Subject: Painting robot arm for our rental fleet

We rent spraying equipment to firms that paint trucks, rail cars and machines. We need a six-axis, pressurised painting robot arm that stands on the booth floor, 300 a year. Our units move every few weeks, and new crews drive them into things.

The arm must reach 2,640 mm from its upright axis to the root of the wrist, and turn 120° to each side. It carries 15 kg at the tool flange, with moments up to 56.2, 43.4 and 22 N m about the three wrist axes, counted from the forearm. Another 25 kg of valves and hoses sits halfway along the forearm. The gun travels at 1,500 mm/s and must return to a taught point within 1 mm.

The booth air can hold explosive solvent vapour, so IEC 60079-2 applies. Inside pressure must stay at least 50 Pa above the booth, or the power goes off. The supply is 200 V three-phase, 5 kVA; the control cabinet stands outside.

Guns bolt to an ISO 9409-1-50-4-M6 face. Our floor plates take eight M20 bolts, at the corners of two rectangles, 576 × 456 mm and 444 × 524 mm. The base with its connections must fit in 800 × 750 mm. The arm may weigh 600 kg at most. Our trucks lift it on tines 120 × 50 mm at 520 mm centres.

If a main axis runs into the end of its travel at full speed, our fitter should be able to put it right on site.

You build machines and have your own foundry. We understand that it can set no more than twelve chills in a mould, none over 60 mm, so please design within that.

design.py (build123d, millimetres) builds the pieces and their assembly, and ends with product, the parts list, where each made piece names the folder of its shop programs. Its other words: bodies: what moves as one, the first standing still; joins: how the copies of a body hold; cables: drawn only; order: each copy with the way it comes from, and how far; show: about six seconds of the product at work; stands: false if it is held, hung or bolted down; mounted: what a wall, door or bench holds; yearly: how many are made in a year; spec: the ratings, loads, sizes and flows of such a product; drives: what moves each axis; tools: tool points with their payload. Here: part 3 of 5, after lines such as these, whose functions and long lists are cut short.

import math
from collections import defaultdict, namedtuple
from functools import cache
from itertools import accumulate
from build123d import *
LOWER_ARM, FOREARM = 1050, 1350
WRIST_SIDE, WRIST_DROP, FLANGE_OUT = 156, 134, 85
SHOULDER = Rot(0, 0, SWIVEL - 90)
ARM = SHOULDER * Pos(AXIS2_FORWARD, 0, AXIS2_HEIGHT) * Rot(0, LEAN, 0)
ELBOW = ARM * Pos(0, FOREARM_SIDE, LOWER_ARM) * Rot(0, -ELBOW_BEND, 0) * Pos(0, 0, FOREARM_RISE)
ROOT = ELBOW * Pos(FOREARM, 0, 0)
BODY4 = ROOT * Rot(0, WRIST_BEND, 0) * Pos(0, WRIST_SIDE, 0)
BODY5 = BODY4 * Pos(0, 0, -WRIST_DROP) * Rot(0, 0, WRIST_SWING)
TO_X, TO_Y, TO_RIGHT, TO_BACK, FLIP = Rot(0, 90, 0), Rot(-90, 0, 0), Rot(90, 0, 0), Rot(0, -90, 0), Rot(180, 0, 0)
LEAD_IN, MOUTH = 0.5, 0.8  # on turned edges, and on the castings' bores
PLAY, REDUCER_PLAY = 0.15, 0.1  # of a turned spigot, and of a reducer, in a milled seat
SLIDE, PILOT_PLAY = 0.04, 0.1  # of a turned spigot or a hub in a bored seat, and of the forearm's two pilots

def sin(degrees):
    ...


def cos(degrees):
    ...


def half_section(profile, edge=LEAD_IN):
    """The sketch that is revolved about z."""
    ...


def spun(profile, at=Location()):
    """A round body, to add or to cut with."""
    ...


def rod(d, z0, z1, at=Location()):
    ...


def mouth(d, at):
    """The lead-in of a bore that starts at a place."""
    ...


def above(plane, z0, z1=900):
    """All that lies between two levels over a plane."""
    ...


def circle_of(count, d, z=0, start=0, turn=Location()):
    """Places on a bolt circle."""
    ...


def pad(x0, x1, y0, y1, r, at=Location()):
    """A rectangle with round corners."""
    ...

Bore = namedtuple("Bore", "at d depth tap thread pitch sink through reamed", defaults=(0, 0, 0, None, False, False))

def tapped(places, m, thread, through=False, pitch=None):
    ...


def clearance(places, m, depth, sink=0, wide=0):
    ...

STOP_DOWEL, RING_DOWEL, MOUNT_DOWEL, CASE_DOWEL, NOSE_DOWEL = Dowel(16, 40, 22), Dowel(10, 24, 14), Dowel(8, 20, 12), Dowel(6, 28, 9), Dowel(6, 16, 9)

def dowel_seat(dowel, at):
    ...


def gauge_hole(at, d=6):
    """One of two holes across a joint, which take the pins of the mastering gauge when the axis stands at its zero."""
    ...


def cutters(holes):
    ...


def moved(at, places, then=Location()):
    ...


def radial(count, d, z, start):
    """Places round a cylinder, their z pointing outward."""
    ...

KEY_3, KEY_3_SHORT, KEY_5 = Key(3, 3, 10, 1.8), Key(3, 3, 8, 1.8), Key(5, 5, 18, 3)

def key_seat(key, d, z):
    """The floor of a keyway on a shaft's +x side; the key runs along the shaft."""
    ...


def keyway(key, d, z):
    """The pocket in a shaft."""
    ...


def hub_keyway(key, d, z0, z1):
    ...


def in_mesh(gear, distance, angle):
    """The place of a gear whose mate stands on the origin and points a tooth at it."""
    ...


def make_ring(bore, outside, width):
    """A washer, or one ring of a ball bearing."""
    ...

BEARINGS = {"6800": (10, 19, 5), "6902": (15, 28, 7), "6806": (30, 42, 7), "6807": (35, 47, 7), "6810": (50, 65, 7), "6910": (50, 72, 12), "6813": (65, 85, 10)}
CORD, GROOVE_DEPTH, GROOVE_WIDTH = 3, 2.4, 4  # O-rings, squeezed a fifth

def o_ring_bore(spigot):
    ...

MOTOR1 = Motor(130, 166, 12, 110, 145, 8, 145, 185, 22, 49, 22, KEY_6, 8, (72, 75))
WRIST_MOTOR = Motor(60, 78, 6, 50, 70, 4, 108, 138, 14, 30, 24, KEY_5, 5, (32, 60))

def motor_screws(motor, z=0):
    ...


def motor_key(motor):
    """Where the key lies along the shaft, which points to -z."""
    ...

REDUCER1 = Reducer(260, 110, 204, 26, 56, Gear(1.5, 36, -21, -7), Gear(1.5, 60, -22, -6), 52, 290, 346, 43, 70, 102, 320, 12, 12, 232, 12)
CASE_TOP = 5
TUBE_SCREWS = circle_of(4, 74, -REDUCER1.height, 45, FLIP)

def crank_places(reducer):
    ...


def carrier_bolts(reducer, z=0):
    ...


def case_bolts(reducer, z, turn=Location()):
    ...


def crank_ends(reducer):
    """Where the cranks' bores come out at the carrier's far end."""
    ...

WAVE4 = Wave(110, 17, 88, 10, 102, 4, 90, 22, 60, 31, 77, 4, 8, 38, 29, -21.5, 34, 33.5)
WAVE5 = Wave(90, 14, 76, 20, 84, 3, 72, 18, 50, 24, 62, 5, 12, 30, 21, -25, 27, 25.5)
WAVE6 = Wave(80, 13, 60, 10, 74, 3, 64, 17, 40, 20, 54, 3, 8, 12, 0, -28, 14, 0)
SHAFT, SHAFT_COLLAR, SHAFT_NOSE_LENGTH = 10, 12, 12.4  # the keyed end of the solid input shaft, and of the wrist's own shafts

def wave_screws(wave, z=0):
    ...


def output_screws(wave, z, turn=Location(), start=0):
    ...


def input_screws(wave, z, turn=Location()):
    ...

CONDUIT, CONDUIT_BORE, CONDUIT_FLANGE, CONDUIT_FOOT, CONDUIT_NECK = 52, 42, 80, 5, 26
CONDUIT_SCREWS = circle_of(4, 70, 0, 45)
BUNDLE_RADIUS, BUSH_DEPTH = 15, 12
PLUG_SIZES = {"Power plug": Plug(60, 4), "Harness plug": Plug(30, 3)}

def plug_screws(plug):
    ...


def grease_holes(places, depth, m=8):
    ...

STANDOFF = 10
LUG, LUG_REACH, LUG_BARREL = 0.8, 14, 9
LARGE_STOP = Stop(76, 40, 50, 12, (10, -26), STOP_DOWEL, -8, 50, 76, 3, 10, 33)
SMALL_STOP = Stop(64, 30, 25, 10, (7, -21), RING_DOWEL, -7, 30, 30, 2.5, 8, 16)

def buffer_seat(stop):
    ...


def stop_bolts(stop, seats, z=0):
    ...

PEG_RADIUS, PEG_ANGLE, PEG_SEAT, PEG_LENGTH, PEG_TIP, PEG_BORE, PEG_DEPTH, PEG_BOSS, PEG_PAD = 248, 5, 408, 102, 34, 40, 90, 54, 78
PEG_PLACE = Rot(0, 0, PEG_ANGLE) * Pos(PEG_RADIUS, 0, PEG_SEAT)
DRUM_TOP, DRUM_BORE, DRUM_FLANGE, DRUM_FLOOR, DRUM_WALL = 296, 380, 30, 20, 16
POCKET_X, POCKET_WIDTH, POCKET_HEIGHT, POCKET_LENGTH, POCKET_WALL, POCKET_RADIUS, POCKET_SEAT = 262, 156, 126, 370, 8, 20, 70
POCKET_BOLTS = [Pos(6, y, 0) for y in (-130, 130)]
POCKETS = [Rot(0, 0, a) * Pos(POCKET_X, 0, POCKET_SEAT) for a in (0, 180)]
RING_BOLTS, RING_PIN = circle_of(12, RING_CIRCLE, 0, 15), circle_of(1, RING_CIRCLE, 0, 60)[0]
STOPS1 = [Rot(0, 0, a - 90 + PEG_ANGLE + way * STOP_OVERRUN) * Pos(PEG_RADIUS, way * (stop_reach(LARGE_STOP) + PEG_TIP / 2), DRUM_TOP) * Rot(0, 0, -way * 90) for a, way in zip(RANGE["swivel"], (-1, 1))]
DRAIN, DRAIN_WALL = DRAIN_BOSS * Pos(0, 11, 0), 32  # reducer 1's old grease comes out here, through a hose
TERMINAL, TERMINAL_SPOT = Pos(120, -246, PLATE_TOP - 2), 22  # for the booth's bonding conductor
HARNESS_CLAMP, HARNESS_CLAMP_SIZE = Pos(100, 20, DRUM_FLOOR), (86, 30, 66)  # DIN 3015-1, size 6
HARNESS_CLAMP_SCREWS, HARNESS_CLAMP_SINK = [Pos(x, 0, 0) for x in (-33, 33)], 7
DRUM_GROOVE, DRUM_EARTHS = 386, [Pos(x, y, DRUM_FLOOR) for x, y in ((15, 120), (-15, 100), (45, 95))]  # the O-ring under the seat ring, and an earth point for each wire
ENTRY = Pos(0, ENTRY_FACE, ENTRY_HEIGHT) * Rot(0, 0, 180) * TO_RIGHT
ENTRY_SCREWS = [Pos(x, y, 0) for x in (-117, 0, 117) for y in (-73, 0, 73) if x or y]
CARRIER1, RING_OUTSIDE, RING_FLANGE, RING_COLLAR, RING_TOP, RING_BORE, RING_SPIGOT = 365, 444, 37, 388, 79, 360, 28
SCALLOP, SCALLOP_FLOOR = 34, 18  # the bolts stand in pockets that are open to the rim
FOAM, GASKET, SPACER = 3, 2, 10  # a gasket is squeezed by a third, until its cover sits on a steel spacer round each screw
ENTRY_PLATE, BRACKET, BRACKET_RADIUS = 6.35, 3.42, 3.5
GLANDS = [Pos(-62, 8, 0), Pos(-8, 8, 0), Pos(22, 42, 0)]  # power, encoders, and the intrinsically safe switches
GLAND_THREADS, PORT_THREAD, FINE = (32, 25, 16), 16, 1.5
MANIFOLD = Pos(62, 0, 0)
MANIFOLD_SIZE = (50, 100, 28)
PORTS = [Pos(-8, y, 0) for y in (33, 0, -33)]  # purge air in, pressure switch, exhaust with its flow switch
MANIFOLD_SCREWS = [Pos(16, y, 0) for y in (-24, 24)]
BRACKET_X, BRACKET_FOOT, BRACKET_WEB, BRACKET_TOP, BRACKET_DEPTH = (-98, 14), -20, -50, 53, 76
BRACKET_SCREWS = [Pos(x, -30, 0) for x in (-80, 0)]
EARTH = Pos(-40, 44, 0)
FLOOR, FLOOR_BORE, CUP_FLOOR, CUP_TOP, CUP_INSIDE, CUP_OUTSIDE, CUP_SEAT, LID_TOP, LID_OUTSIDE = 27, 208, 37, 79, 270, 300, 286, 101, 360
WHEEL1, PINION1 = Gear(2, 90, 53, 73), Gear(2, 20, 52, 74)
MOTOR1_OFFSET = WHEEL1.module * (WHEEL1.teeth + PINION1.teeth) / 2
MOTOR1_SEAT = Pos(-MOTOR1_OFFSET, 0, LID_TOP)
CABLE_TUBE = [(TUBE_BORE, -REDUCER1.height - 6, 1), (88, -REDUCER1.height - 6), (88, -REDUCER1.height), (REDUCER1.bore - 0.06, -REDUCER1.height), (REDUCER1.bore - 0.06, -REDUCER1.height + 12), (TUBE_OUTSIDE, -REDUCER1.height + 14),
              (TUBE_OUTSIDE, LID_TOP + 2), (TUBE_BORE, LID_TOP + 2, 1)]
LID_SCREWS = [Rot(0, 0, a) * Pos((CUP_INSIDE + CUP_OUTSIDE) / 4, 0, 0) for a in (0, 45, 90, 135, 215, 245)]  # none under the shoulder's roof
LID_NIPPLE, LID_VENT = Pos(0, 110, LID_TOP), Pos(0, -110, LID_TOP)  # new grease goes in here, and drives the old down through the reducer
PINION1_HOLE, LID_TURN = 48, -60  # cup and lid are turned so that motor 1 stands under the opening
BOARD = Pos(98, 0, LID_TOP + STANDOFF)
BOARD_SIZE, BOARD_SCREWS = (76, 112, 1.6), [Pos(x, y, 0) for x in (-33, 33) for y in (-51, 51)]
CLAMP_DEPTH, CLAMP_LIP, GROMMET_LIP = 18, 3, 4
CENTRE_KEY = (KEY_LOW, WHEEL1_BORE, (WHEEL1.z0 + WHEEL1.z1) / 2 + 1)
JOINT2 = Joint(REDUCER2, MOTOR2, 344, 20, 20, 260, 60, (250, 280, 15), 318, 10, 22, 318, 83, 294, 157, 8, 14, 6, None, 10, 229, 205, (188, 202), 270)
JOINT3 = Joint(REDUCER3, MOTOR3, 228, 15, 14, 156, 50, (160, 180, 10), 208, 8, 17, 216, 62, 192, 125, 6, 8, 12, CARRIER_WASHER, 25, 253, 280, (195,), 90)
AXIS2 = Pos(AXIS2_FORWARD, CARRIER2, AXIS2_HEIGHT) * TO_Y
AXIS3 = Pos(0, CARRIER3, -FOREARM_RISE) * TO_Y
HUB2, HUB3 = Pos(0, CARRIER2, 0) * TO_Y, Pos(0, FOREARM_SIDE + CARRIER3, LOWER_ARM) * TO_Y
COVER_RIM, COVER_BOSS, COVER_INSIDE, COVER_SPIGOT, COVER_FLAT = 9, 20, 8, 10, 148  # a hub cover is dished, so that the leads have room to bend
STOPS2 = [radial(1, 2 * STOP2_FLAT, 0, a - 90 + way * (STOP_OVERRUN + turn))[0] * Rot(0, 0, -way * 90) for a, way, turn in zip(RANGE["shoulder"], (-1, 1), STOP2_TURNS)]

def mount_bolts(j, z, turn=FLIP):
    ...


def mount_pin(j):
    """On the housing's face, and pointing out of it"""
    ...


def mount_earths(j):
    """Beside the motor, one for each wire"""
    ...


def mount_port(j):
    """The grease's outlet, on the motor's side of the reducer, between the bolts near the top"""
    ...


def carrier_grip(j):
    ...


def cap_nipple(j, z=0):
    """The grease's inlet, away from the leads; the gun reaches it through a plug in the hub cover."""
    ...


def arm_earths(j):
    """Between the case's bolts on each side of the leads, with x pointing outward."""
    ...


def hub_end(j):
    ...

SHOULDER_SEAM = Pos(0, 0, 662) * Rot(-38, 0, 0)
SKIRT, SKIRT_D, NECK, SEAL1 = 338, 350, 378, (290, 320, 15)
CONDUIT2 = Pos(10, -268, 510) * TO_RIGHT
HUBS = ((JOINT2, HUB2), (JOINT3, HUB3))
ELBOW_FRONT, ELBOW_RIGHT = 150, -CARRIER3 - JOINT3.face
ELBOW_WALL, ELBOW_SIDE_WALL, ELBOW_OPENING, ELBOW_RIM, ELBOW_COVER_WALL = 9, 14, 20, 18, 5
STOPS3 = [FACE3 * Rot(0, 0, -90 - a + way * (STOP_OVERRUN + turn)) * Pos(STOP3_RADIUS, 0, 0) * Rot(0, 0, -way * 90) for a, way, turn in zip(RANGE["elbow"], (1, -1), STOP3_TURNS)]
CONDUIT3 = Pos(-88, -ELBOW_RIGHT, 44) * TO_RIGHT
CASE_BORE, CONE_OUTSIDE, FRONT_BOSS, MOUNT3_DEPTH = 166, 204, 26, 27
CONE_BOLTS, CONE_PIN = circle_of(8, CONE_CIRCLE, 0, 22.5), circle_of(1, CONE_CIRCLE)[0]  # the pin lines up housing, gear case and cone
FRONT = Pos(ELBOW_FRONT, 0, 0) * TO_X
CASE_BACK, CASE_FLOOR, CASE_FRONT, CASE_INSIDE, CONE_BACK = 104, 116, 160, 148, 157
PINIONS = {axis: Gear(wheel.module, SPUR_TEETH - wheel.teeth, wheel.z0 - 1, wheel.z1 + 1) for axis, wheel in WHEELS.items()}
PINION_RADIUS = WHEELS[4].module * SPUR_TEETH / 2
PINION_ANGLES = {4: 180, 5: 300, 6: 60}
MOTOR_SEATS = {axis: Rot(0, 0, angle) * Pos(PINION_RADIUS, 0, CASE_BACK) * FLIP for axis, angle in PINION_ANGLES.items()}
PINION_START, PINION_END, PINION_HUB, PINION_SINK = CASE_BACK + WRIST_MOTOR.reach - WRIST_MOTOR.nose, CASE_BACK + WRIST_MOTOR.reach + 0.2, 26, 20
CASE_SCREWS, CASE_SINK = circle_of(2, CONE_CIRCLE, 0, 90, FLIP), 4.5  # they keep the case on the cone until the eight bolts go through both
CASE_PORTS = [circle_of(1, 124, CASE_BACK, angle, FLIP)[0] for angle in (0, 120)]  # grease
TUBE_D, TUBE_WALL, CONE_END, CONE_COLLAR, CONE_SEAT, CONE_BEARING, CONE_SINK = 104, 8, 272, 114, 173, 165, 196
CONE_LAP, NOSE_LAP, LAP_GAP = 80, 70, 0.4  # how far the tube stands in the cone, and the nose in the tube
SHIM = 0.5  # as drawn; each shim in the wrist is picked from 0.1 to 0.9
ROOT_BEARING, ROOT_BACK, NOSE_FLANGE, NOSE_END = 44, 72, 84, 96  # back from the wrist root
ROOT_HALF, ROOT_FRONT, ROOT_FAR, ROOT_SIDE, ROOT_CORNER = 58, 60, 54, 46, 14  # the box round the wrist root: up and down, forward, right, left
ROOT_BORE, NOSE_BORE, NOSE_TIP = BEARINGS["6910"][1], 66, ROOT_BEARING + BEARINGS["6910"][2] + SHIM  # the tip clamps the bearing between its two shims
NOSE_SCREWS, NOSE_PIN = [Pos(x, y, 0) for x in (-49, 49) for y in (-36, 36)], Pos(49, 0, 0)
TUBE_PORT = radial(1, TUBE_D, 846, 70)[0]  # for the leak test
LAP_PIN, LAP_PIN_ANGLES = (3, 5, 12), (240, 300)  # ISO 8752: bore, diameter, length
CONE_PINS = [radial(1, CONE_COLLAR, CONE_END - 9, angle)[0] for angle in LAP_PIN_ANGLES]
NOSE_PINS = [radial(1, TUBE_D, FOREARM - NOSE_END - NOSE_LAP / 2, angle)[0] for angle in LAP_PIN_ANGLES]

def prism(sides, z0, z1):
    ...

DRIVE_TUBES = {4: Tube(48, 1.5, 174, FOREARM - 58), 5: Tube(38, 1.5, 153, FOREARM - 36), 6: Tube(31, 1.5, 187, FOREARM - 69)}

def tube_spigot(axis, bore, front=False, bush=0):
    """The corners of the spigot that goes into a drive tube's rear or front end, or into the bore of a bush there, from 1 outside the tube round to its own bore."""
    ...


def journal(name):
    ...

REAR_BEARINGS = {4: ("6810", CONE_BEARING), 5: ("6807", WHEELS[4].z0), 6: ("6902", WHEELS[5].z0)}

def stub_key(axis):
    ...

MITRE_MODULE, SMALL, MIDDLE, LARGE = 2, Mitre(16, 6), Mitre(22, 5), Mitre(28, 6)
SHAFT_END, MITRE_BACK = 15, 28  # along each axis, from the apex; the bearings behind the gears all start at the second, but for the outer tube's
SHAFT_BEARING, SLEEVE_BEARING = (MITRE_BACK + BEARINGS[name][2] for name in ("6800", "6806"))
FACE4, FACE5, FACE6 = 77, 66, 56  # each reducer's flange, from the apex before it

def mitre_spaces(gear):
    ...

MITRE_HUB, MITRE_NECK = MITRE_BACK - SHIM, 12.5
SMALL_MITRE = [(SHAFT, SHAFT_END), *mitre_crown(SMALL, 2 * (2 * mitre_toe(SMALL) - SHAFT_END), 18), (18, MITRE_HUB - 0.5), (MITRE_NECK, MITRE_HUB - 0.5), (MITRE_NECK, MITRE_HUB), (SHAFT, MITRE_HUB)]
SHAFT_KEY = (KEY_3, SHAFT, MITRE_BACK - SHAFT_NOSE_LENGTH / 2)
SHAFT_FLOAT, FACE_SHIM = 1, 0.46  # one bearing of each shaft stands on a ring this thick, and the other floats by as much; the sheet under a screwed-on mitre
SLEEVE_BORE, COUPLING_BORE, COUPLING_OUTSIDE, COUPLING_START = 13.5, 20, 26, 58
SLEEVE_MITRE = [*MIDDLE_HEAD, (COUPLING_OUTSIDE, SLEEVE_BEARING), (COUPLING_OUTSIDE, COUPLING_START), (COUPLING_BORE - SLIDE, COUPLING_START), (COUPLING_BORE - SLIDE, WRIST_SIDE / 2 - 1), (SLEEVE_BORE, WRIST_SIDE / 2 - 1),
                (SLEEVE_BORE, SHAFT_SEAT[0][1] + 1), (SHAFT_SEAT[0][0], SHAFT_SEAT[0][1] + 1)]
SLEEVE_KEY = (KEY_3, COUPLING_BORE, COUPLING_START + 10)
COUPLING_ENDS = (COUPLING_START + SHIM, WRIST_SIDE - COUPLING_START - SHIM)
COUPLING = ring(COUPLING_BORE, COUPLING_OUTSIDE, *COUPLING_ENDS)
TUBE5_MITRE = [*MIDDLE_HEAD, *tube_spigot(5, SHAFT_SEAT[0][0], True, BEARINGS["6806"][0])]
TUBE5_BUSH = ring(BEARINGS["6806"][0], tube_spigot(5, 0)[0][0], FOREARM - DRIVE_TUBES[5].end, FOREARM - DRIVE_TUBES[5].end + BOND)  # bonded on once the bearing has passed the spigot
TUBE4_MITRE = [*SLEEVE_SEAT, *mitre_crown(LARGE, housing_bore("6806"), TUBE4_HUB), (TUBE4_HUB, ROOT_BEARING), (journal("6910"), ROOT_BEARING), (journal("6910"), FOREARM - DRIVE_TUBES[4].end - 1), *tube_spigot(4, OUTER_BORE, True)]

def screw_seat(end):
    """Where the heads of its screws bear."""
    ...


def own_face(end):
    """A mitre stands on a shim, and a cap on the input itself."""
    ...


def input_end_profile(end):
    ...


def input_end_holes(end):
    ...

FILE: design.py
@cache
def make_input_end(end):
    with BuildPart() as part:
        revolve(half_section(input_end_profile(end)), Axis.Z)
        add(cutters(input_end_holes(end)) + (mitre_spaces(end.gear) if end.gear else []), mode=Mode.SUBTRACT)
    return part.part


@cache
def make_face_shim(end):
    """Open toward the bore at each screw."""
    wave = end.wave
    with BuildPart() as shim:
        with BuildSketch():
            Circle(wave.shaft / 2 - PLAY)
            Circle(wave.bore / 2, mode=Mode.SUBTRACT)
            with Locations(input_screws(wave, 0, Pos(-1, 0, 0))):
                SlotCenterToCenter(2, 3.2, mode=Mode.SUBTRACT)
        extrude(amount=FACE_SHIM)
    return shim.part


@cache
def make_small_mitre():
    with BuildPart() as gear:
        revolve(half_section(SMALL_MITRE), Axis.Z)
        add([*mitre_spaces(SMALL), hub_keyway(KEY_3, SHAFT, SHAFT_END, MITRE_HUB)], mode=Mode.SUBTRACT)
    return gear.part


@cache
def make_sleeve_mitre():
    with BuildPart() as gear:
        revolve(half_section(SLEEVE_MITRE), Axis.Z)
        add([*mitre_spaces(MIDDLE), keyway(*SLEEVE_KEY)], mode=Mode.SUBTRACT)
    return gear.part


@cache
def make_middle_tube_mitre():
    with BuildPart() as gear:
        revolve(half_section(TUBE5_MITRE), Axis.Z)
        add(mitre_spaces(MIDDLE), mode=Mode.SUBTRACT)
    return gear.part


@cache
def make_middle_tube_bush():
    with BuildPart() as bush:
        revolve(half_section(TUBE5_BUSH), Axis.Z)
    return bush.part


@cache
def make_outer_tube_mitre():
    with BuildPart() as gear:
        revolve(half_section(TUBE4_MITRE), Axis.Z)
        add(mitre_spaces(LARGE), mode=Mode.SUBTRACT)
    return gear.part


@cache
def make_coupling():
    with BuildPart() as coupling:
        revolve(half_section(COUPLING), Axis.Z)
        add(hub_keyway(KEY_3, COUPLING_BORE, *COUPLING_ENDS), mode=Mode.SUBTRACT)
    return coupling.part


# ---------------------------------------------------------------- wrist shafts and flange
SHAFT_SEATS, SHAFT_TIP = (SHAFT - 0.02, journal("6800")), MITRE_BACK - SHAFT_NOSE_LENGTH  # under the mitre, and under the bearing
SHAFT_NOSE = [(0, SHAFT_TIP), (SHAFT_SEATS[0], SHAFT_TIP), (SHAFT_SEATS[0], MITRE_BACK), (SHAFT_SEATS[1], MITRE_BACK), (SHAFT_SEATS[1], SHAFT_BEARING), (SHAFT_COLLAR, SHAFT_BEARING)]
INNER_STUB = [*SHAFT_NOSE, (SHAFT_COLLAR, FOREARM - DRIVE_TUBES[6].end - 1), *tube_spigot(6, 0, True)]
FLANGE_BACK, FLANGE_RECESS, FLANGE_TURN, FLANGE_SINK = FACE6 + WAVE6.face, FACE6 + WAVE6.hub_end + 0.5, 22.5, 3.5
# ISO 9409-1-50-4-M6: 63 h8 outside, 31.5 H7 pilot, a 6 H7 pin hole
TOOL_FLANGE = [(WAVE6.hub, FLANGE_BACK), (63, FLANGE_BACK), (63, FLANGE_OUT), (31.5, FLANGE_OUT), (31.5, FLANGE_RECESS), (WAVE6.hub, FLANGE_RECESS)]


def shaft_profile(length):
    """A shaft between two apexes that lie a length apart"""
    return SHAFT_NOSE + [(d, length - z) for d, z in reversed(SHAFT_NOSE)]


def shaft_holes(length=None):
    ends = [Pos(0, 0, SHAFT_TIP) * FLIP] + ([Pos(0, 0, length - SHAFT_TIP)] if length else [])
    return tapped(ends, 4, 10)


def shaft_keys(length):
    return [SHAFT_KEY, (*SHAFT_KEY[:2], length - SHAFT_KEY[2])]


@cache
def make_wrist_shaft(length):
    with BuildPart() as shaft:
        revolve(half_section(shaft_profile(length)), Axis.Z)
        add([keyway(*key) for key in shaft_keys(length)] + cutters(shaft_holes(length)), mode=Mode.SUBTRACT)
    return shaft.part


@cache
def make_inner_stub():
    with BuildPart() as stub:
        revolve(half_section(INNER_STUB), Axis.Z)
        add([keyway(*SHAFT_KEY), *cutters(shaft_holes())], mode=Mode.SUBTRACT)
    return stub.part


def tool_flange_holes():
    thick = FLANGE_OUT - FLANGE_BACK
    return (clearance(output_screws(WAVE6, FLANGE_OUT, start=FLANGE_TURN), WAVE6.out_screw, thick, FLANGE_SINK) + tapped(circle_of(4, 50, FLANGE_OUT, 45), 6, thick, True)
            + [Bore(circle_of(1, 50, FLANGE_OUT, 90)[0], 6, thick, through=True, reamed=True)])


@cache
def make_tool_flange():
    with BuildPart() as flange:
        revolve(half_section(TOOL_FLANGE), Axis.Z)
        add(cutters(tool_flange_holes()), mode=Mode.SUBTRACT)
    return flange.part


# ---------------------------------------------------------------- wrist housings: three elbows, each with a flat across its outer corner
# inlet, outlet: turns that lay z along the two legs; the flat's distance from the corner; the cored room's diameter and length along each leg
Elbow = namedtuple("Elbow", "inlet outlet flat room inlet_room throat outlet_room")
PLATE_SPIGOT, PLATE_PILOT, PLATE_PAD, PLATE_BOSS, PLATE_SINK = ROOT_SIDE - 5, 66, ROOT_SIDE + 6, 114, 4.5
PLATE_FACE, BEND_FACE, SWING_FACE = FACE4 - WAVE4.face, WRIST_SIDE - FACE4, WRIST_DROP - FACE5 - WAVE5.face
ROOT_ELBOW = Elbow(TO_BACK, TO_Y, 34, 80, 38, 62, PLATE_SPIGOT)
BEND_ELBOW = Elbow(TO_RIGHT, FLIP, 17, 74, BEND_FACE - WAVE4.depth, 62, FACE5 - WAVE5.depth)
SWING_ELBOW = Elbow(Location(), TO_X, 22, 44, SWING_FACE + WAVE5.face - WAVE5.hub_end, 38, FACE6 - WAVE6.depth)
BEND_OUTSIDE, BEND_FLANGE, BEND_LEG, SWING_OUTSIDE, SWING_LEG, ELBOW_SKIN = 102, WAVE4.outside + 1, WAVE5.outside + 2, 90, WAVE6.outside + 2, 7
# The machined steps of each leg, from its face inward: (diameter, depth).
ROOT_STEPS = ([(ROOT_BORE, ROOT_BACK - ROOT_BEARING + SHIM), (NOSE_BORE, ROOT_BACK - ROOT_ELBOW.inlet_room + 2)], [(PLATE_PILOT, ROOT_SIDE - PLATE_SPIGOT + 0.5)])
BEND_STEPS = ([(WAVE4.pilot, WAVE4.depth + 0.5)], [(WAVE5.pilot, WAVE5.depth + 0.5)])
SWING_STEPS = ([(WAVE5.hub, WAVE5.hub_end - WAVE5.face + 0.5)], [(WAVE6.pilot, WAVE6.depth + 0.5)])
PLATE_SCREWS = [Pos(x, y, 0) for x in (-48, 48) for y in (-48, 48)]
SWING_BOLTS, SWING_BOLT_SEAT = [circle_of(1, WAVE5.out_circle, 0, side * angle, FLIP)[0] for angle in (60, 90, 150) for side in (1, -1)], 19  # from underneath, clear of the next reducer
# Each of the three grease rooms has a filler at one end and an outlet at the other
ROOT_PORTS = (Pos(-20, -ROOT_FAR, 0) * TO_RIGHT, Pos(0, 24, ROOT_HALF))
BEND_PORTS = (BEND_ELBOW.inlet * radial(1, BEND_OUTSIDE, 30, 180)[0], BEND_ELBOW.outlet * radial(1, BEND_LEG + 2.5, 36, 180)[0])
SWING_PORTS = (radial(1, SWING_OUTSIDE - 1, 30, 180)[0], SWING_ELBOW.outlet * radial(1, SWING_LEG + 1.5, 34, 270)[0])


def past_flat(elbow, distance):
    """All that lies beyond the flat, which is crowned 2 degrees from the plane of the legs."""
    a, b = Plane(elbow.inlet).z_dir, Plane(elbow.outlet).z_dir
    out, across = -(a + b).normalized(), a.cross(b)
    return [above(Location(Plane(out * distance, z_dir=out * cos(2) + across * sin(2 * side))), 0, 200) for side in (1, -1)]


def capsule(d, length, at):
    """A round end on the origin, and a cylinder along z."""
    r = d / 2
    edges = [Edge.make_three_point_arc((0, 0, -r), (r * sin(45), 0, -r * sin(45)), (r, 0, 0)), *Wire.make_polygon([(r, 0, 0), (r, 0, length), (0, 0, length), (0, 0, -r)], close=False).edges()]
    return at * Solid.revolve(Face(Wire(edges)), 360, Axis.Z)


@cache
def wrist_room(elbow):
    with BuildPart() as room:
        add([capsule(elbow.room, elbow.inlet_room, elbow.inlet), rod(elbow.throat, 3, elbow.outlet_room, elbow.outlet)])
        add(past_flat(elbow, elbow.flat - ELBOW_SKIN), mode=Mode.SUBTRACT)
    return room.part


def leg_faces(elbow, inlet, outlet):
    return elbow.inlet * Pos(0, 0, inlet), elbow.outlet * Pos(0, 0, outlet)


ROOT_FACES, BEND_FACES, SWING_FACES = leg_faces(ROOT_ELBOW, ROOT_BACK, ROOT_SIDE), leg_faces(BEND_ELBOW, BEND_FACE, FACE5), leg_faces(SWING_ELBOW, SWING_FACE, FACE6)


def make_wrist_housing(body, elbow, faces, steps, holes):
    with BuildPart() as housing:
        add(body)
        add([wrist_room(elbow), *(rod(d, -depth, 0, at) for at, leg in zip(faces, steps) for d, depth in leg)], mode=Mode.SUBTRACT)
        add([mouth(leg[0][0], at) for at, leg in zip(faces, steps)] + cutters(holes), mode=Mode.SUBTRACT)
    return housing.part


@cache
def root_body():
    levels = ((-ROOT_HALF, 11), (-ROOT_HALF + 3, 4.5), (-ROOT_HALF + 11, 1.7), (0, 0), (ROOT_HALF - 11, 1.7), (ROOT_HALF - 3, 4.5), (ROOT_HALF, 11))
    with BuildPart() as body:
        add(Solid.make_loft([pad(-2 * ROOT_BACK, ROOT_FRONT - t, t - ROOT_FAR, 2 * ROOT_SIDE, ROOT_CORNER - t, Pos(0, 0, z)) for z, t in levels], True))
        add([*past_flat(ROOT_ELBOW, ROOT_ELBOW.flat), *(above(at, 0) for at in ROOT_FACES)], mode=Mode.SUBTRACT)
    return body.part


def root_holes():
    return (tapped(moved(ROOT_FACES[0], NOSE_SCREWS) + moved(ROOT_FACES[1], PLATE_SCREWS), 6, 16) + dowel_seat(NOSE_DOWEL, ROOT_FACES[0] * NOSE_PIN)
            + gauge_hole(Pos(ROOT_FRONT, ROOT_SIDE - 8, 0) * TO_X, 3) + grease_holes(ROOT_PORTS[:1], ROOT_FAR - ROOT_ELBOW.room / 2 + 1) + grease_holes(ROOT_PORTS[1:], ROOT_HALF - ROOT_ELBOW.throat / 2 + 1))


@cache
def make_wrist_gearbox():
    return make_wrist_housing(root_body(), ROOT_ELBOW, ROOT_FACES, ROOT_STEPS, root_holes())


# The reducer of axis 4 is screwed to the gearbox's face plate from inside, by its output; its flange turns, with the bend body.
PLATE_BLANK, PLATE_OUTLINE = 176, (0.5 - ROOT_BACK, ROOT_FRONT, -ROOT_HALF, ROOT_HALF, ROOT_CORNER - 4)
FACE_PLATE = [(WAVE4.hub, PLATE_SPIGOT), (PLATE_PILOT - SLIDE, PLATE_SPIGOT), (PLATE_PILOT - SLIDE, ROOT_SIDE), (PLATE_BLANK, ROOT_SIDE, 0), (PLATE_BLANK, PLATE_PAD, 0), (PLATE_BOSS, PLATE_PAD), (PLATE_BOSS, PLATE_FACE), (WAVE4.hub, PLATE_FACE)]


def face_plate_holes():
    return clearance(output_screws(WAVE4, ROOT_SIDE, FLIP), WAVE4.out_screw, PLATE_FACE - ROOT_SIDE, PLATE_SINK) + clearance(moved(Pos(0, 0, ROOT_SIDE), PLATE_SCREWS, FLIP), 6, PLATE_PAD - ROOT_SIDE)


@cache
def make_face_plate():
    with BuildPart() as plate:
        revolve(half_section(FACE_PLATE), Axis.Z)
        add(prism(PLATE_OUTLINE, 0, FACE4), mode=Mode.INTERSECT)
        add(cutters(face_plate_holes()), mode=Mode.SUBTRACT)
    return plate.part


@cache
def bend_body():
    with BuildPart() as body:
        add([capsule(BEND_OUTSIDE, BEND_FACE, BEND_ELBOW.inlet), spun([(0, 5), (BEND_LEG + 4, 5), (BEND_LEG, FACE5 - 10), (BEND_LEG, FACE5), (0, FACE5)], BEND_ELBOW.outlet)])
        add(spun([(0, -30), (BEND_OUTSIDE - 2, -30), (BEND_FLANGE, -14), (BEND_FLANGE, 0), (0, 0)], BEND_FACES[0]))
        add(past_flat(BEND_ELBOW, BEND_ELBOW.flat), mode=Mode.SUBTRACT)
    return body.part

def bend_holes():
    return (tapped(moved(BEND_FACES[0], wave_screws(WAVE4)), WAVE4.screw, 9.5) + tapped(moved(BEND_FACES[1], wave_screws(WAVE5)), WAVE5.screw, 7.5)
            + grease_holes(BEND_PORTS[:1], (BEND_OUTSIDE - BEND_ELBOW.room) / 2 + 1) + grease_holes(BEND_PORTS[1:], (BEND_LEG - BEND_ELBOW.throat) / 2 + 2)
            + gauge_hole(BEND_FACES[0] * radial(1, BEND_FLANGE, -7, 0)[0], 3) + gauge_hole(BEND_FACES[1] * radial(1, BEND_LEG, -7, -90)[0], 3))


@cache
def make_bend_body():
    return make_wrist_housing(bend_body(), BEND_ELBOW, BEND_FACES, BEND_STEPS, bend_holes())


@cache
def swing_body():
    with BuildPart() as body:
        add(capsule(SWING_OUTSIDE, SWING_FACE, SWING_ELBOW.inlet))
        add(spun([(SWING_OUTSIDE + 2, 8), (SWING_OUTSIDE - 6, SWING_FACE), (SWING_OUTSIDE + 2, SWING_FACE)], SWING_ELBOW.inlet), mode=Mode.SUBTRACT)
        add(spun([(0, 5), (SWING_LEG + 2, 5), (SWING_LEG, FACE6 - 10), (SWING_LEG, FACE6), (0, FACE6)], SWING_ELBOW.outlet))
        add(past_flat(SWING_ELBOW, SWING_ELBOW.flat), mode=Mode.SUBTRACT)
    return body.part


def swing_holes():
    below = SWING_LEG / 2 - 3  # where the counterbores start
    return (clearance(moved(Pos(0, 0, -below), SWING_BOLTS), WAVE5.out_screw, below + SWING_FACE, below + SWING_BOLT_SEAT) + tapped(moved(SWING_FACES[1], wave_screws(WAVE6)), WAVE6.screw, 8.5)
            + grease_holes(SWING_PORTS, (SWING_OUTSIDE - SWING_ELBOW.room) / 2) + gauge_hole(SWING_FACES[0] * radial(1, SWING_OUTSIDE - 4, -7, 90)[0], 3) + gauge_hole(SWING_FACES[1] * radial(1, SWING_LEG, -6, 90)[0], 3))


@cache
def make_swing_body():
    return make_wrist_housing(swing_body(), SWING_ELBOW, SWING_FACES, SWING_STEPS, swing_holes())


# ---------------------------------------------------------------- the harness's way; a station is (body, point, heading)
# How each conduit hangs, from its fixed end. Both ends swivel, so a loop keeps its shape; its bends have a radius of three diameters or more, and its leads twist over 0.9 and 1 m.
LOOP2 = [(0, -250, 0), (-240, -170, -110), (230, -460, -360), (170, -530, 80), (230, -354, 170)]
LOOP3 = [(0, -260, 0), (-280, -130, 280), (-500, -610, -270), (70, -340, -420), (88, -359, -159)]
LOOP_STATIONS = 20
# Between its plugs and its clamp the bundle makes one turn of 0.7 m, so that the entry plate comes out 300 mm with the plugs still in.
SERVICE_LOOP = (((36, 104, 168), (-0.7, -0.7, -0.12)), ((-50, 72, 140), (-0.9, 0.1, -0.45)), ((-106, 134, 98), (-0.05, 0.9, -0.42)), ((-36, 198, 66), (1, 0.1, -0.2)), ((72, 158, 56), (0.65, -0.75, -0.04)))
# From its clamp the bundle lies in a loose turn on the pedestal's floor, so that axis 1 twists it over 0.8 m.
SLACK = (((84, -85, 62), (-0.45, -1, 0.05)), ((0, -135, 66), (-1, 0, 0.05)), ((-84, -72, 76), (0, 1, 0.2)), ((-48, -8, 106), (0.8, 0.35, 0.7)), ((0, 0, 190), (0, 0, 1)))
PLATE, AXIS1 = ENTRY * Pos(0, 0, GASKET), SHOULDER * Pos(0, 0, CARRIER1)
PLATE_OUT, AIR_IN = PLATE * Pos(0, 0, ENTRY_PLATE), PLATE * MANIFOLD * Pos(0, 0, -MANIFOLD_SIZE[2])
PLUGS = moved(PLATE * Pos(0, 0, -BRACKET_DEPTH), GLANDS[:2], FLIP)
HUB_COVERS = [ARM * hub * hub_end(j) for j, hub in HUBS]


def point(at):
    return [round(v, 3) for v in at.position]


def way(at, move=(0, 0, 1)):
    return [round(v, 6) for v in (at * Pos(*move)).position - at.position]


def stations(body, frame, *rows):
    return [(body, (frame * Pos(*at)).position, Vector(way(frame, heading)).normalized()) for at, heading in rows]


def leaving(body, at):
    return stations(body, at, ((0, 0, 0), (0, 0, 1)))


def entering(body, at):
    return stations(body, at, ((0, 0, 0), (0, 0, -1)))


def conduit_way(body, frame, start, loop, end):
    """From the foot of a housing's fitting to that of the fitting on a hub of the lower arm."""
    neck = Pos(0, 0, CONDUIT_NECK)
    first = (start * neck).position
    curve = Edge.make_bezier(*((frame * Pos(p)).position for p in (first, *(first + Vector(p) for p in loop))), (end * neck).position)
    foot = Pos(0, 0, 8)
    return leaving(body, frame * start * foot) + [(body, curve.position_at(k / LOOP_STATIONS), curve.tangent_at(k / LOOP_STATIONS)) for k in range(LOOP_STATIONS)] + entering("lower arm", end * neck) + entering("lower arm", end * foot)


def backward(run):
    return [(body, at, -heading) for body, at, heading in reversed(run)]


def carried(run, start=None):
    """The (body, place) of a bundle at each station of a run, which it follows without twisting, from a place before it."""
    frames, plane = [], Plane(start) if start else Plane((0, 0, 0), z_dir=run[0][2])
    for body, at, heading in run:
        plane = Plane(at, plane.x_dir - (plane.z_dir + heading) * (plane.x_dir.dot(heading) / (1 + plane.z_dir.dot(heading))), heading)
        frames.append((body, plane.location))
    return frames


def bundled(frames, lead):
    """One lead's stations in a bundle."""
    return [station for body, at in frames for station in leaving(body, at * lead.slot)]


CONDUIT_WAYS = [conduit_way(body, frame, start, loop, cover * Pos(0, 0, COVER_BOSS)) for body, frame, start, loop, cover in zip(("shoulder", "elbow"), (SHOULDER, ELBOW), (CONDUIT2, CONDUIT3), (LOOP2, LOOP3), HUB_COVERS)]
GRIP = HARNESS_CLAMP * Pos(0, HARNESS_CLAMP_SIZE[1] / 2, HARNESS_CLAMP_SIZE[2] / 2) * TO_RIGHT  # where the bundle enters its clamp
SERVICE = carried(leaving("pedestal", PLUGS[0] * Pos(0, 0, 42)) + stations("pedestal", Location(), *SERVICE_LOOP))
RISER = carried(stations("pedestal", GRIP, *(((0, 0, z), (0, 0, 1)) for z in (0, HARNESS_CLAMP_SIZE[1] + CLAMP_LIP))) + stations("pedestal", Location(), *SLACK)
                + stations("shoulder", AXIS1, *(((0, 0, z), (0, 0, 1)) for z in (CABLE_TUBE[0][1] - GROMMET_LIP, LID_TOP + 2 + CLAMP_LIP))), SERVICE[-1][1])
ARCH = carried(stations("shoulder", SHOULDER, ((0, -70, 545), (0, -1, 0))), RISER[-1][1])
# In each hub's bush the bundle is so turned that its leads fan out into their lanes without crossing.
OUTWARD = carried((stations("shoulder", SHOULDER * CONDUIT2, ((0, 0, -60), (0, 0, 1))) + CONDUIT_WAYS[0] + entering("lower arm", HUB_COVERS[0] * Pos(0, 0, COVER_INSIDE)))[::-1], ARM * HUB2)[::-1]
INWARD = carried(leaving("lower arm", HUB_COVERS[1] * Pos(0, 0, COVER_INSIDE)) + backward(CONDUIT_WAYS[1]) + entering("elbow", ELBOW * CONDUIT3 * Pos(0, 0, -ELBOW_SIDE_WALL)), HUB_COVERS[1])

# ---------------------------------------------------------------- copies, and the order in which they go together
# Metal flanges that have no O-ring close on liquid gasket, and the wrist's three rooms are packed with grease; neither is drawn
COPIES, JOINS = defaultdict(list), []  # each piece's copies as (body, place)


def places(name):
    return [at for body, at in COPIES[name]]


def last(name):
    return f"{name}-{len(COPIES[name])}"


def fit(name, body, at, **joins):
    """Enters a copy, with the copies, or the pieces' last copies, to which it is joined."""
    COPIES[name].append((body, at))
    JOINS.extend([last(name), last(other) if other in COPIES else other, how] for how, other in joins.items())
    return last(name)


def step(copies, at=None, *moves):
    """Copies come in along a place's z from a distance, from below if that is negative, or by several moves in that place's axes."""
    if not moves:
        return {"put": copies}
    if len(moves) == 1:
        return {"put": copies, "from": way(at, (0, 0, math.copysign(1, moves[0]))), "travel": abs(moves[0])}
    return {"put": copies, "path": [way(at, move) for move in moves]}


def put(name, body, at, *moves, **joins):
    return [step([fit(name, body, at, **joins)], at, *moves)]


def bench(name, steps, at, *moves):
    """A group that is built aside and comes in as one."""
    return [{"group": name, "steps": steps}, step(["@" + name], at, *moves)]


LOCKED = "Thread lock screw"  # where they turn, and where their holes run through to air or grease


def screws(m, length, body, seats, travel=0, kind="Screw"):
    """Screws that point the same way go in at one step."""
    sets = defaultdict(list)
    for at in seats:
        sets[tuple(way(at))].append(fit(f"{kind} M{m}x{length}", body, at))
    return [{"put": copies, "from": list(toward), "travel": travel or length + 10} for toward, copies in sets.items()]


def led_out(steps, at, *moves):
    """The same steps, for screws that are laid in by several moves before they are driven."""
    return [step(straight["put"], at, *moves) for straight in steps]


def bearing(name, inner, outer, at, *moves, on, into=None):
    """Both rings: the inner one is pressed on its shaft; the outer one slides into its seat, where it floats or is set in retaining compound."""
    return [step([fit(f"Bearing {name} inner", inner, at, press=on), fit(f"Bearing {name} outer", outer, at, **({"glue": into} if into else {}))], at, *moves)]


def key(size, body, shaft, d, z, *moves):
    return put(f"Key {size.w}x{size.h}x{size.length}", body, shaft * key_seat(size, d, z), *(moves or [20]))


def dowel(size, body, at, into):
    """Pressed into a face until the rest stands out along the place's z."""
    return put(f"Dowel {size.d}x{size.length}", body, at * Pos(0, 0, -size.sunk), size.length, press=into)


def lip_seal(size, body, at, travel, into):
    return put("Lip seal {}x{}x{}".format(*size), body, at, travel, press=into)


def o_ring(spigot, body, at, travel):
    return put(f"O-ring {o_ring_bore(spigot)}x{CORD}", body, at, travel)


def lug_seat(at):
    return at * Pos(0, 0, WASHERS["Lock washer M6"][2])


def earthing(body, seats, length=10, moves=(10,)):
    return [s for at in seats for s in put("Lock washer M6", body, at, 10) + put("Earth lug", body, lug_seat(at), *moves) + screws(6, length, body, [lug_seat(at) * Pos(0, 0, LUG)], kind="Thread lock earth screw")]


def grease_plugs(body, seats, m=8):
    return [step([fit(f"Grease plug M{m}", body, at * Pos(0, 0, -0.5))], at, 15) for at in seats]


def sealing(name, body, seam, seats, travel):
    """A gasket, with a spacer in each of its holes."""
    return put(f"{name} gasket", body, seam, travel) + [step([fit("Spacer", body, seam * at) for at in seats], seam, 10)]


def stops(stop, body, seats, into):
    (block, buffer), steps = STOP_NAMES[body], []
    for at in seats:
        steps += dowel(stop.dowel, body, at * Pos(stop.dowel_at, 0, 0), into)
        unit = put(block, body, at) + put(buffer, body, at * buffer_seat(stop), 20)
        steps += bench(last(block), unit, at, 40) + screws(stop.screw, stop.height + 20, body, stop_bolts(stop, [at], stop.height))
    return steps


def conduit_fitting(body, at, wall, bush):
    """bush: the bundle's place in the fitting's foot."""
    seat = Location(Plane((at * Pos(0, 0, -BUSH_DEPTH / 2)).position, way(bush, (1, 0, 0)), way(bush)))
    return [step([fit("Conduit bush", body, seat, press=wall)], at, 30)] + put("Conduit fitting", body, at, 30) + screws(4, 12, body, moved(at * Pos(0, 0, CONDUIT_FOOT), CONDUIT_SCREWS), 40)


def reducer_unit(name, reducer, carrier, carrier_at, case, case_at):
    cranks = [fit(f"{name} reducer crank", f"{name.lower()} crank {k}", carrier_at * at) for k, at in enumerate(crank_places(reducer), 1)]
    return [step([fit(f"{name} reducer carrier", carrier, carrier_at), fit(f"{name} reducer case", case, case_at), *cranks])]


def motor_unit(name, motor, body, at, rotor, rotor_at):
    """A motor with its key."""
    return [step([fit(f"{name} motor stator", body, at), fit(f"{name} motor rotor", rotor, rotor_at)]), *key(motor.key, rotor, rotor_at, motor.shaft, motor_key(motor))]


# The pedestal and its cable entry.
# thread, its length, across flats, body, height, bore
FITTINGS = {"Power gland": (GLAND_THREADS[0], 8, 40, 38, 40, 25), "Cable gland": (GLAND_THREADS[1], 8, 29, 27, 32, 14), "Sensor gland": (GLAND_THREADS[2], 8, 20, 18, 24, 9),
            "Air union": (PORT_THREAD, 16, 22, 18, 24, 10), "Pipe union": (PORT_THREAD, 10, 22, 18, 24, 10), "Breather": (PORT_THREAD, 16, 22, 16, 12, 4),
            "Exhaust valve": (PORT_THREAD, 16, 24, 24, 46, 9), "Pressure switch": (PORT_THREAD, 10, 24, 24, 52, 0), "Flow switch": (PORT_THREAD, 10, 24, 24, 44, 9), "Grease nipple": (6, 6, 7, 6, 12, 0),
            "Grease union": (14, 10, 17, 15, 20, 10), "Bonding terminal": (8, 11, 13, 12, 18, 0)}
GLAND_NAMES, INNER_FITTINGS = ("Power gland", "Cable gland", "Sensor gland"), ("Pipe union", "Pressure switch", "Flow switch")
WASHERS = {"Spacer": (6.4, SPACER, GASKET), "Lock washer M6": (6.4, 11, 0.8), "Wide washer M4": (4.3, 12, 3), "Wide washer M5": (5.5, 18, 2), "Wide washer M8": (8.4, 24, 2)}
STOP_NAMES = {"pedestal": ("Swivel stop block", "Swivel buffer"), "shoulder": ("Stop block", "Buffer"), "elbow": ("Elbow stop block", "Elbow buffer")}
EARTH_SEAT, DRAIN_UNION = PLATE * EARTH * FLIP, DRAIN * Pos(0, 0, -DRAIN_WALL) * FLIP


def end_screw(m, length, body, at):
    """A washer and a screw that clamp a gear on a shaft's end."""
    washer = f"Wide washer M{m}"
    return put(washer, body, at, 20) + screws(m, length, body, [at * Pos(0, 0, WASHERS[washer][2])], kind=LOCKED)


def entry_steps():
    b = "pedestal"
    steps = put("Entry plate", b, PLATE) + earthing(b, [EARTH_SEAT], 8)
    steps += put("Air manifold", b, PLATE * MANIFOLD, -30) + screws(6, 16, b, moved(PLATE_OUT * MANIFOLD, MANIFOLD_SCREWS))
    for name, at in (*zip(("Air union", "Breather", "Exhaust valve"), moved(PLATE_OUT * MANIFOLD, PORTS)), *zip(INNER_FITTINGS, moved(AIR_IN, PORTS, FLIP)), *zip(GLAND_NAMES, moved(PLATE_OUT, GLANDS))):
        steps += put(name, b, at, 40)
    steps += put("Plug bracket", b, PLATE, -30) + screws(6, 10, b, moved(PLATE * Pos(0, 0, -BRACKET), BRACKET_SCREWS, FLIP), 90, LOCKED)
    for (name, plug), at in zip(PLUG_SIZES.items(), PLUGS):
        steps += put(name, b, at, 30) + screws(plug.screw, 2 * plug.screw, b, moved(at * Pos(0, 0, 3), plug_screws(plug)), 50)
    return steps


def pedestal_steps():
    b, top = "pedestal", Pos(0, 0, DRUM_TOP)
    steps = put("Pedestal", b, Location()) + dowel(RING_DOWEL, b, top * RING_PIN, "Pedestal") + earthing(b, DRUM_EARTHS) + put("Bonding terminal", b, TERMINAL, 20)
    steps += grease_plugs(b, [DRAIN], 14) + put("Grease union", b, DRAIN_UNION, (0, 0, 120), (0, -300, 0))
    clamp = put("Harness clamp", b, HARNESS_CLAMP) + put("Cable clamp", b, RISER[1][1] * Pos(0, 0, -CLAMP_LIP), 30, press="Harness clamp")
    steps += bench("harness clamp", clamp, HARNESS_CLAMP, 300) + screws(6, 70, b, moved(HARNESS_CLAMP * Pos(0, 0, HARNESS_CLAMP_SIZE[2] - HARNESS_CLAMP_SINK), HARNESS_CLAMP_SCREWS), 300)
    for at in POCKETS:
        steps += put("Fork pocket", b, at, (0, 0, 1), (120, 0, 0)) + screws(12, 25, b, moved(at * Pos(0, 0, POCKET_WALL), POCKET_BOLTS), 160)
    steps += sealing("Entry", b, ENTRY, ENTRY_SCREWS, 20) + bench("cable entry", entry_steps(), ENTRY, 140) + screws(6, 20, b, moved(PLATE_OUT, ENTRY_SCREWS))
    steps += o_ring(DRUM_GROOVE + 2 * GROOVE_DEPTH, b, top * Pos(0, 0, CORD / 2 - GROOVE_DEPTH), 10)
    return steps + put("Seat ring", b, top, 60) + screws(12, 35, b, moved(top * Pos(0, 0, SCALLOP_FLOOR), RING_BOLTS), 110) + stops(LARGE_STOP, b, STOPS1, "Pedestal")


# Axis 1.
LID = AXIS1 * Rot(0, 0, LID_TURN)
ROTOR1 = LID * in_mesh(PINION1, MOTOR1_OFFSET, 180)
OPENING, STRAIGHT_UP = way(SHOULDER_SEAM, (0, 0, 600)), 480  # out of the shoulder; the driver reaches every screw from straight above


def swivel_steps():
    b, gear, case = "shoulder", "centre gear", Pos(0, 0, CARRIER1)
    unit = reducer_unit("Swivel", REDUCER1, b, AXIS1, "pedestal", case) + put("Cable tube", b, AXIS1, -230) + screws(5, 16, b, moved(AXIS1 * Pos(0, 0, -6), TUBE_SCREWS))
    unit += put("Grommet", b, AXIS1 * Pos(0, 0, CABLE_TUBE[0][1]), -20, press="Cable tube") + put("Grease union", b, AXIS1 * crank_ends(REDUCER1)[0], 20)
    steps = bench("swivel reducer", unit, case, 140) + screws(12, 50, "pedestal", moved(case, case_bolts(REDUCER1, -REDUCER1.front)), 110, LOCKED)
    housing = put("Shoulder housing", b, SHOULDER) + lip_seal(SEAL1, b, SHOULDER * Pos(0, 0, SKIRT + SEAL1[2] + 1) * FLIP, 40, "Shoulder housing") + put("Stop peg", b, SHOULDER * PEG_PLACE, -PEG_DEPTH - 10, press="Shoulder housing")
    steps += bench("shoulder housing", housing, SHOULDER, 200)
    steps += [step([fit("Gear cup", b, LID)], SHOULDER, (0, 0, 118), (70, 0, 0), OPENING), *screws(12, 55, b, moved(AXIS1, carrier_bolts(REDUCER1, CUP_FLOOR)), STRAIGHT_UP)]
    wheel = put("Centre gear", gear, AXIS1) + key(CENTRE_KEY[0], gear, AXIS1, *CENTRE_KEY[1:]) + put("Swivel wheel", gear, AXIS1, 50, press="Centre gear")
    for z, travel in ((-REDUCER1.floor - BEARINGS["6813"][2], -20), (CUP_TOP, 20)):
        wheel += bearing("6813", gear, b, AXIS1 * Pos(0, 0, z), travel, on="Centre gear")
    steps += bench("centre gear", wheel, SHOULDER, (0, 0, 150), OPENING)
    lid = put("Gear lid", b, LID) + put("Grease nipple", b, LID * LID_NIPPLE, 20) + [step([fit("Standoff", b, at) for at in moved(LID * BOARD * Pos(0, 0, -STANDOFF), BOARD_SCREWS)], LID, 20)]
    lid += grease_plugs(b, [LID * LID_VENT]) + put("Encoder board", b, LID * BOARD, 30) + screws(3, 6, b, moved(LID * BOARD * Pos(0, 0, BOARD_SIZE[2]), BOARD_SCREWS))
    steps += bench("gear lid", lid, SHOULDER, (0, 0, 64), (70, 0, 0), OPENING) + screws(6, 25, b, moved(LID * Pos(0, 0, LID_TOP - 8), LID_SCREWS), STRAIGHT_UP)
    steps += [step([fit("Cable clamp", b, RISER[-1][1] * Pos(0, 0, -CLAMP_LIP), press="Cable tube")], SHOULDER, STRAIGHT_UP)]
    rotor = "swivel rotor"
    motor = motor_unit("Swivel", MOTOR1, b, LID * MOTOR1_SEAT, rotor, ROTOR1 * Pos(0, 0, LID_TOP)) + put("Swivel pinion", rotor, ROTOR1, -40) + end_screw(8, 16, rotor, ROTOR1 * Pos(0, 0, PINION1.z0) * FLIP)
    return steps + bench("swivel motor", motor, SHOULDER, (0, 0, 64), OPENING) + screws(8, 25, b, moved(LID * MOTOR1_SEAT, motor_screws(MOTOR1, MOTOR1.flange)), STRAIGHT_UP)


# Axes 2 and 3 are built alike. Screw lengths: carrier, pinion, motor, mount, case.
SCREW_LENGTHS = {JOINT2: (55, 55, 40, 45, 50), JOINT3: (50, 45, 25, 35, 50)}


def drive_steps(name, j, at, hub):
    b, r, m, lengths = name.lower(), j.reducer, j.motor, SCREW_LENGTHS[j]
    top = at * Pos(0, 0, j.top)
    mount = put(f"{name} mount", b, at) + lip_seal(j.seal, b, at * Pos(0, 0, -CASE_TOP) * FLIP, 30, f"{name} mount") + o_ring(j.spigot, b, at * Pos(0, 0, j.face + 10), 30)
    mount += grease_plugs(b, [at * mount_port(j)], j.port)
    motor = motor_unit(name, m, b, top, f"{b} rotor", top) + put(f"{name} pinion", f"{b} rotor", at, -60) + screws(m.tap, lengths[1], f"{b} rotor", [at * Pos(0, 0, r.sun.z0) * FLIP], kind=LOCKED)
    drive, seats = reducer_unit(name, r, b, at, "lower arm", ARM * hub) + bench(f"{b} mount", mount, at, 40), moved(at, carrier_bolts(r, carrier_grip(j)))
    if j.washer:
        drive, seats = drive + [step([fit(f"Washer M{r.screw}", b, seat) for seat in seats], at, 40)], moved(Location(), seats, Pos(0, 0, j.washer[2]))
    drive += screws(r.screw, lengths[0], b, seats, 80) + bench(f"{b} motor", motor, at, 100) + screws(m.screw, lengths[2], b, moved(top, motor_screws(m, m.flange)))
    return (dowel(MOUNT_DOWEL, b, at * mount_pin(j), f"{name} housing") + bench(f"{b} drive", drive, at, -j.top - m.length)
            + screws(j.screw, lengths[3], b, moved(at, mount_bolts(j, j.screw + 2 - j.skirt)), 80) + earthing(b, moved(at, mount_earths(j))))


def case_steps(name, j, hub):
    """The case's bolts pass through the grease cap's flange and the arm's web."""
    b, at = "lower arm", ARM * hub
    cap = put(f"{name} grease cap", b, at) + put("Grease nipple", b, at * cap_nipple(j), 20)
    return bench(f"{name.lower()} grease cap", cap, at, -90) + screws(j.reducer.case_screw, SCREW_LENGTHS[j][4], b, moved(at, case_bolts(j.reducer, -j.web - j.cap, FLIP)), 130, LOCKED)


def arm_steps():
    arm = put("Lower arm", "lower arm", ARM) + earthing("lower arm", moved(ARM * HUB2, arm_earths(JOINT2)), moves=((0, 0, 10), (-20, 0, 0), (0, 0, 80)))
    steps = drive_steps("Shoulder", JOINT2, SHOULDER * AXIS2, HUB2) + stops(LARGE_STOP, "shoulder", moved(SHOULDER * AXIS2, STOPS2), "Shoulder mount")
    steps += bench("lower arm", arm, ARM * HUB2, -140) + case_steps("Shoulder", JOINT2, HUB2)
    elbow = put("Elbow housing", "elbow", ELBOW) + drive_steps("Elbow", JOINT3, ELBOW * AXIS3, HUB3) + stops(SMALL_STOP, "elbow", moved(ELBOW, STOPS3), "Elbow housing")
    return steps + bench("elbow", elbow, ARM * HUB3, 100) + case_steps("Elbow", JOINT3, HUB3)


# The forearm and the wrist.
def bearing_of(at, other):
    """The angle about a place's z at which another place's z points."""
    x, y, z = way(at.inverse() * other)
    return math.degrees(math.atan2(y, x))


def mate(at, leg, gear):
    """The place, on the other leg of an elbow, of the mitre that meshes with the one at a place."""
    return leg * Rot(0, 0, bearing_of(at, leg) + bearing_of(leg, at) + 180 / gear.teeth)


def far_end(at, length):
    return at * Pos(0, 0, length) * FLIP


ALONG, INLET4, INLET5 = ELBOW * TO_X, ROOT * ROOT_ELBOW.inlet, BODY4 * BEND_ELBOW.inlet
OUTLET4, OUTLET5, OUTLET6 = ROOT * ROOT_ELBOW.outlet, BODY4 * BEND_ELBOW.outlet, BODY5 * SWING_ELBOW.outlet
WRIST_AXES = {4: "Bend", 5: "Swing", 6: "Roll"}
TUBE_NAMES = {4: "Outer", 5: "Middle", 6: "Inner"}
SWING_SHAFT = far_end(mate(OUTLET6, BODY5, SMALL), WRIST_DROP)
SLEEVE, BEND_SHAFT = far_end(mate(OUTLET5, INLET5, MIDDLE), WRIST_SIDE), far_end(mate(SWING_SHAFT, INLET5, SMALL), WRIST_SIDE)
TUBE_ENDS = {4: mate(OUTLET4, INLET4, LARGE), 5: mate(SLEEVE, INLET4, MIDDLE), 6: mate(BEND_SHAFT, INLET4, SMALL)}
TUBE_BACKS = {axis: ALONG * Rot(0, 0, angle) for axis, angle in PINION_ANGLES.items()}
UNIT4, UNIT5, UNIT6 = far_end(OUTLET4, FACE4), OUTLET5 * Pos(0, 0, FACE5), OUTLET6 * Pos(0, 0, FACE6)
# Bore, outside and thickness of the rings that stand behind a small mitre, and behind the outer rings of the three sizes of bearing that locate a mitre.
SHIMS = {"mitre": (SHAFT, MITRE_NECK, SHIM), "6800": (16, BEARINGS["6800"][1], SHAFT_FLOAT), "6806": (39, BEARINGS["6806"][1], SHIM), "6910": (NOSE_BORE, ROOT_BORE, SHIM)}


def gear_case_steps():
    b = "elbow"
    steps = put("Gear case", b, ALONG) + o_ring(CASE_BORE, b, ALONG * Pos(0, 0, ELBOW_FRONT - 10), -60) + dowel(CASE_DOWEL, b, ELBOW * FRONT * CONE_PIN, "Gear case")
    steps = bench("gear case", steps + grease_plugs(b, moved(ALONG, CASE_PORTS)), ALONG, -80)
    return steps + screws(4, 12, b, moved(ALONG * Pos(0, 0, ELBOW_FRONT + CASE_SINK), CASE_SCREWS), 70)


def wrist_motor_steps():
    """Each motor slides forward, with its pinion on, into one mesh."""
    steps = []
    for axis, name in WRIST_AXES.items():
        rotor, at, mesh = f"{name.lower()} rotor", ALONG * MOTOR_SEATS[axis], ALONG * in_mesh(PINIONS[axis], PINION_RADIUS, PINION_ANGLES[axis])
        motor = motor_unit("Wrist", WRIST_MOTOR, "elbow", at, rotor, far_end(mesh, CASE_BACK)) + put(f"{name} pinion", rotor, mesh, 40) + end_screw(WRIST_MOTOR.tap, 16, rotor, mesh * Pos(0, 0, PINION_END))
        steps += bench(f"{name.lower()} motor", motor, at, 200) + screws(WRIST_MOTOR.screw, 12, "elbow", moved(at, motor_screws(WRIST_MOTOR, WRIST_MOTOR.flange)), 160)
    return steps


@cache
def make_shim(kind):
    bore, outside, thick = SHIMS[kind]
    return make_ring(bore + PILOT_PLAY, outside - PILOT_PLAY, thick)


def shim(kind, body, at, z, travel=-40):
    """So far behind a mitre's apex."""
    return put("Shim {:g}x{:g}x{:g}".format(*SHIMS[kind]), body, at * Pos(0, 0, z), travel)


def small_mitre(body, at):
    """A shim, a key, the gear, and the washer and screw that clamp it."""
    steps = shim("mitre", body, at, MITRE_HUB, -20) + key(SHAFT_KEY[0], body, at, *SHAFT_KEY[1:], (0, 0, 2.2), (40, 0, 0))
    return steps + put("Small mitre", body, at, -30) + end_screw(4, 12, body, far_end(at, SHAFT_END))


def tube_body(axis):
    return f"{TUBE_NAMES[axis].lower()} tube"


def rear_bearing(axis, travel, on):
    name, z = REAR_BEARINGS[axis]
    return bearing(name, tube_body(axis), tube_body(axis - 1) if axis > 4 else "elbow", ALONG * Pos(0, 0, z), travel, on=on)


def tube_wheel(axis):
    name, b, at = TUBE_NAMES[axis], tube_body(axis), TUBE_BACKS[axis]
    return rear_bearing(axis, -40, f"{name} rear stub") + key(KEY_3_SHORT, b, at, *stub_key(axis)[1:], (0, 0, 2.2), (40, 0, 0)) + put(f"{name} wheel", b, at, -40, press=f"{name} rear stub")


def drive_tube(axis, rear, front):
    """A tube is bonded onto its finished rear end, and its front end into it. rear, front: the steps that build them."""
    name, ends = f"{TUBE_NAMES[axis]} tube", [steps[0]["put"][0] for steps in (rear, front)]
    steps = rear + put(name, tube_body(axis), ALONG, 40, glue=ends[0]) + bench(ends[1], front, ALONG, 40)
    JOINS.append([ends[1], last(name), "glue"])
    return steps

def nested_tubes():
    """The middle tube with the inner one in it."""
    middle, inner, front = tube_body(5), tube_body(6), TUBE_ENDS[5]
    steps = put("Middle tube mitre", middle, front) + bearing("6806", middle, tube_body(4), front * Pos(0, 0, MITRE_BACK), 50, on="Middle tube mitre", into="Outer tube mitre")
    steps += put("Middle tube bush", middle, front, 40, glue="Middle tube mitre") + put("Middle tube", middle, ALONG, -40, glue="Middle tube bush")
    steps += bench(inner, drive_tube(6, put("Inner rear stub", inner, TUBE_BACKS[6]), put("Inner front stub", inner, TUBE_ENDS[6])), ALONG, -FOREARM)
    steps += put("Middle rear stub", middle, TUBE_BACKS[5], -80, glue="Middle tube") + shim("6800", middle, front, SHAFT_BEARING)
    return steps + bearing("6800", inner, middle, TUBE_ENDS[6] * Pos(0, 0, MITRE_BACK), -30, on="Inner front stub", into="Middle tube mitre")


def forearm_steps():
    """The tubes go in from the front, and the inner two take their wheels from the back. The forearm takes its gear case and motors on the bench, and goes into the elbow with them."""
    b, outer = "elbow", tube_body(4)
    steps = put("Forearm tube", b, ALONG) + put("Forearm cone", b, ALONG, -CONE_LAP - 10, glue="Forearm tube") + put("Forearm nose", b, INLET4, -NOSE_LAP - 10, glue="Forearm tube")
    for at in moved(ALONG, CONE_PINS + NOSE_PINS, Pos(0, 0, -LAP_PIN[2] - LEAD_IN)):
        steps += put("Spring pin", b, at, 20, press="Forearm tube")
    steps += grease_plugs(b, [ALONG * TUBE_PORT]) + shim("6910", b, INLET4, NOSE_TIP - SHIM)
    rear = put("Outer wheel", outer, TUBE_BACKS[4]) + rear_bearing(4, 50, "Outer wheel")
    front = put("Outer tube mitre", outer, TUBE_ENDS[4]) + bearing("6910", outer, b, TUBE_ENDS[4] * Pos(0, 0, ROOT_BEARING), 60, on="Outer tube mitre")
    steps += bench(outer, drive_tube(4, rear, front), ALONG, FOREARM) + shim("6806", outer, INLET4, SLEEVE_BEARING)
    steps += bench("nested tubes", nested_tubes(), ALONG, FOREARM) + tube_wheel(5) + tube_wheel(6) + small_mitre(tube_body(6), TUBE_ENDS[6]) + shim("6910", b, INLET4, ROOT_BEARING - SHIM)
    gearbox = put("Wrist gearbox", b, ROOT) + dowel(NOSE_DOWEL, b, ROOT * ROOT_FACES[0] * NOSE_PIN, "Wrist gearbox") + grease_plugs(b, moved(ROOT, ROOT_PORTS))
    steps += bench("wrist gearbox", gearbox, ALONG, 70)
    for seat in NOSE_SCREWS:
        steps += led_out(screws(6, 25, b, [INLET4 * Pos(0, 0, NOSE_FLANGE) * seat]), INLET4, (0, 0, 35), tuple(seat.position * 2))
    return bench("forearm", steps + gear_case_steps() + wrist_motor_steps(), ALONG, 220) + screws(8, 40, b, moved(ALONG * Pos(0, 0, CONE_SEAT), CONE_BOLTS), 80)


def wave_unit(name, **parts):
    """parts: the body and the place of its flange, its output and its input."""
    return [step([fit(f"{name} reducer {part}", body, at) for part, (body, at) in parts.items()])]


def input_ends(name, ends, at, length, screw):
    """The mitre and the cap on a hollow input."""
    b = f"{name.lower()} input"
    steps = put(f"{name} shim", b, at * Pos(0, 0, own_face(ends[0])), -20)
    for piece, end, place in zip((f"{name} mitre", f"{name} bearing cap"), ends, (at, far_end(at, length))):
        steps += put(piece, b, place, -20) + screws(3, screw, b, moved(place, input_screws(end.wave, screw_seat(end), FLIP)), 40, LOCKED)
    return steps
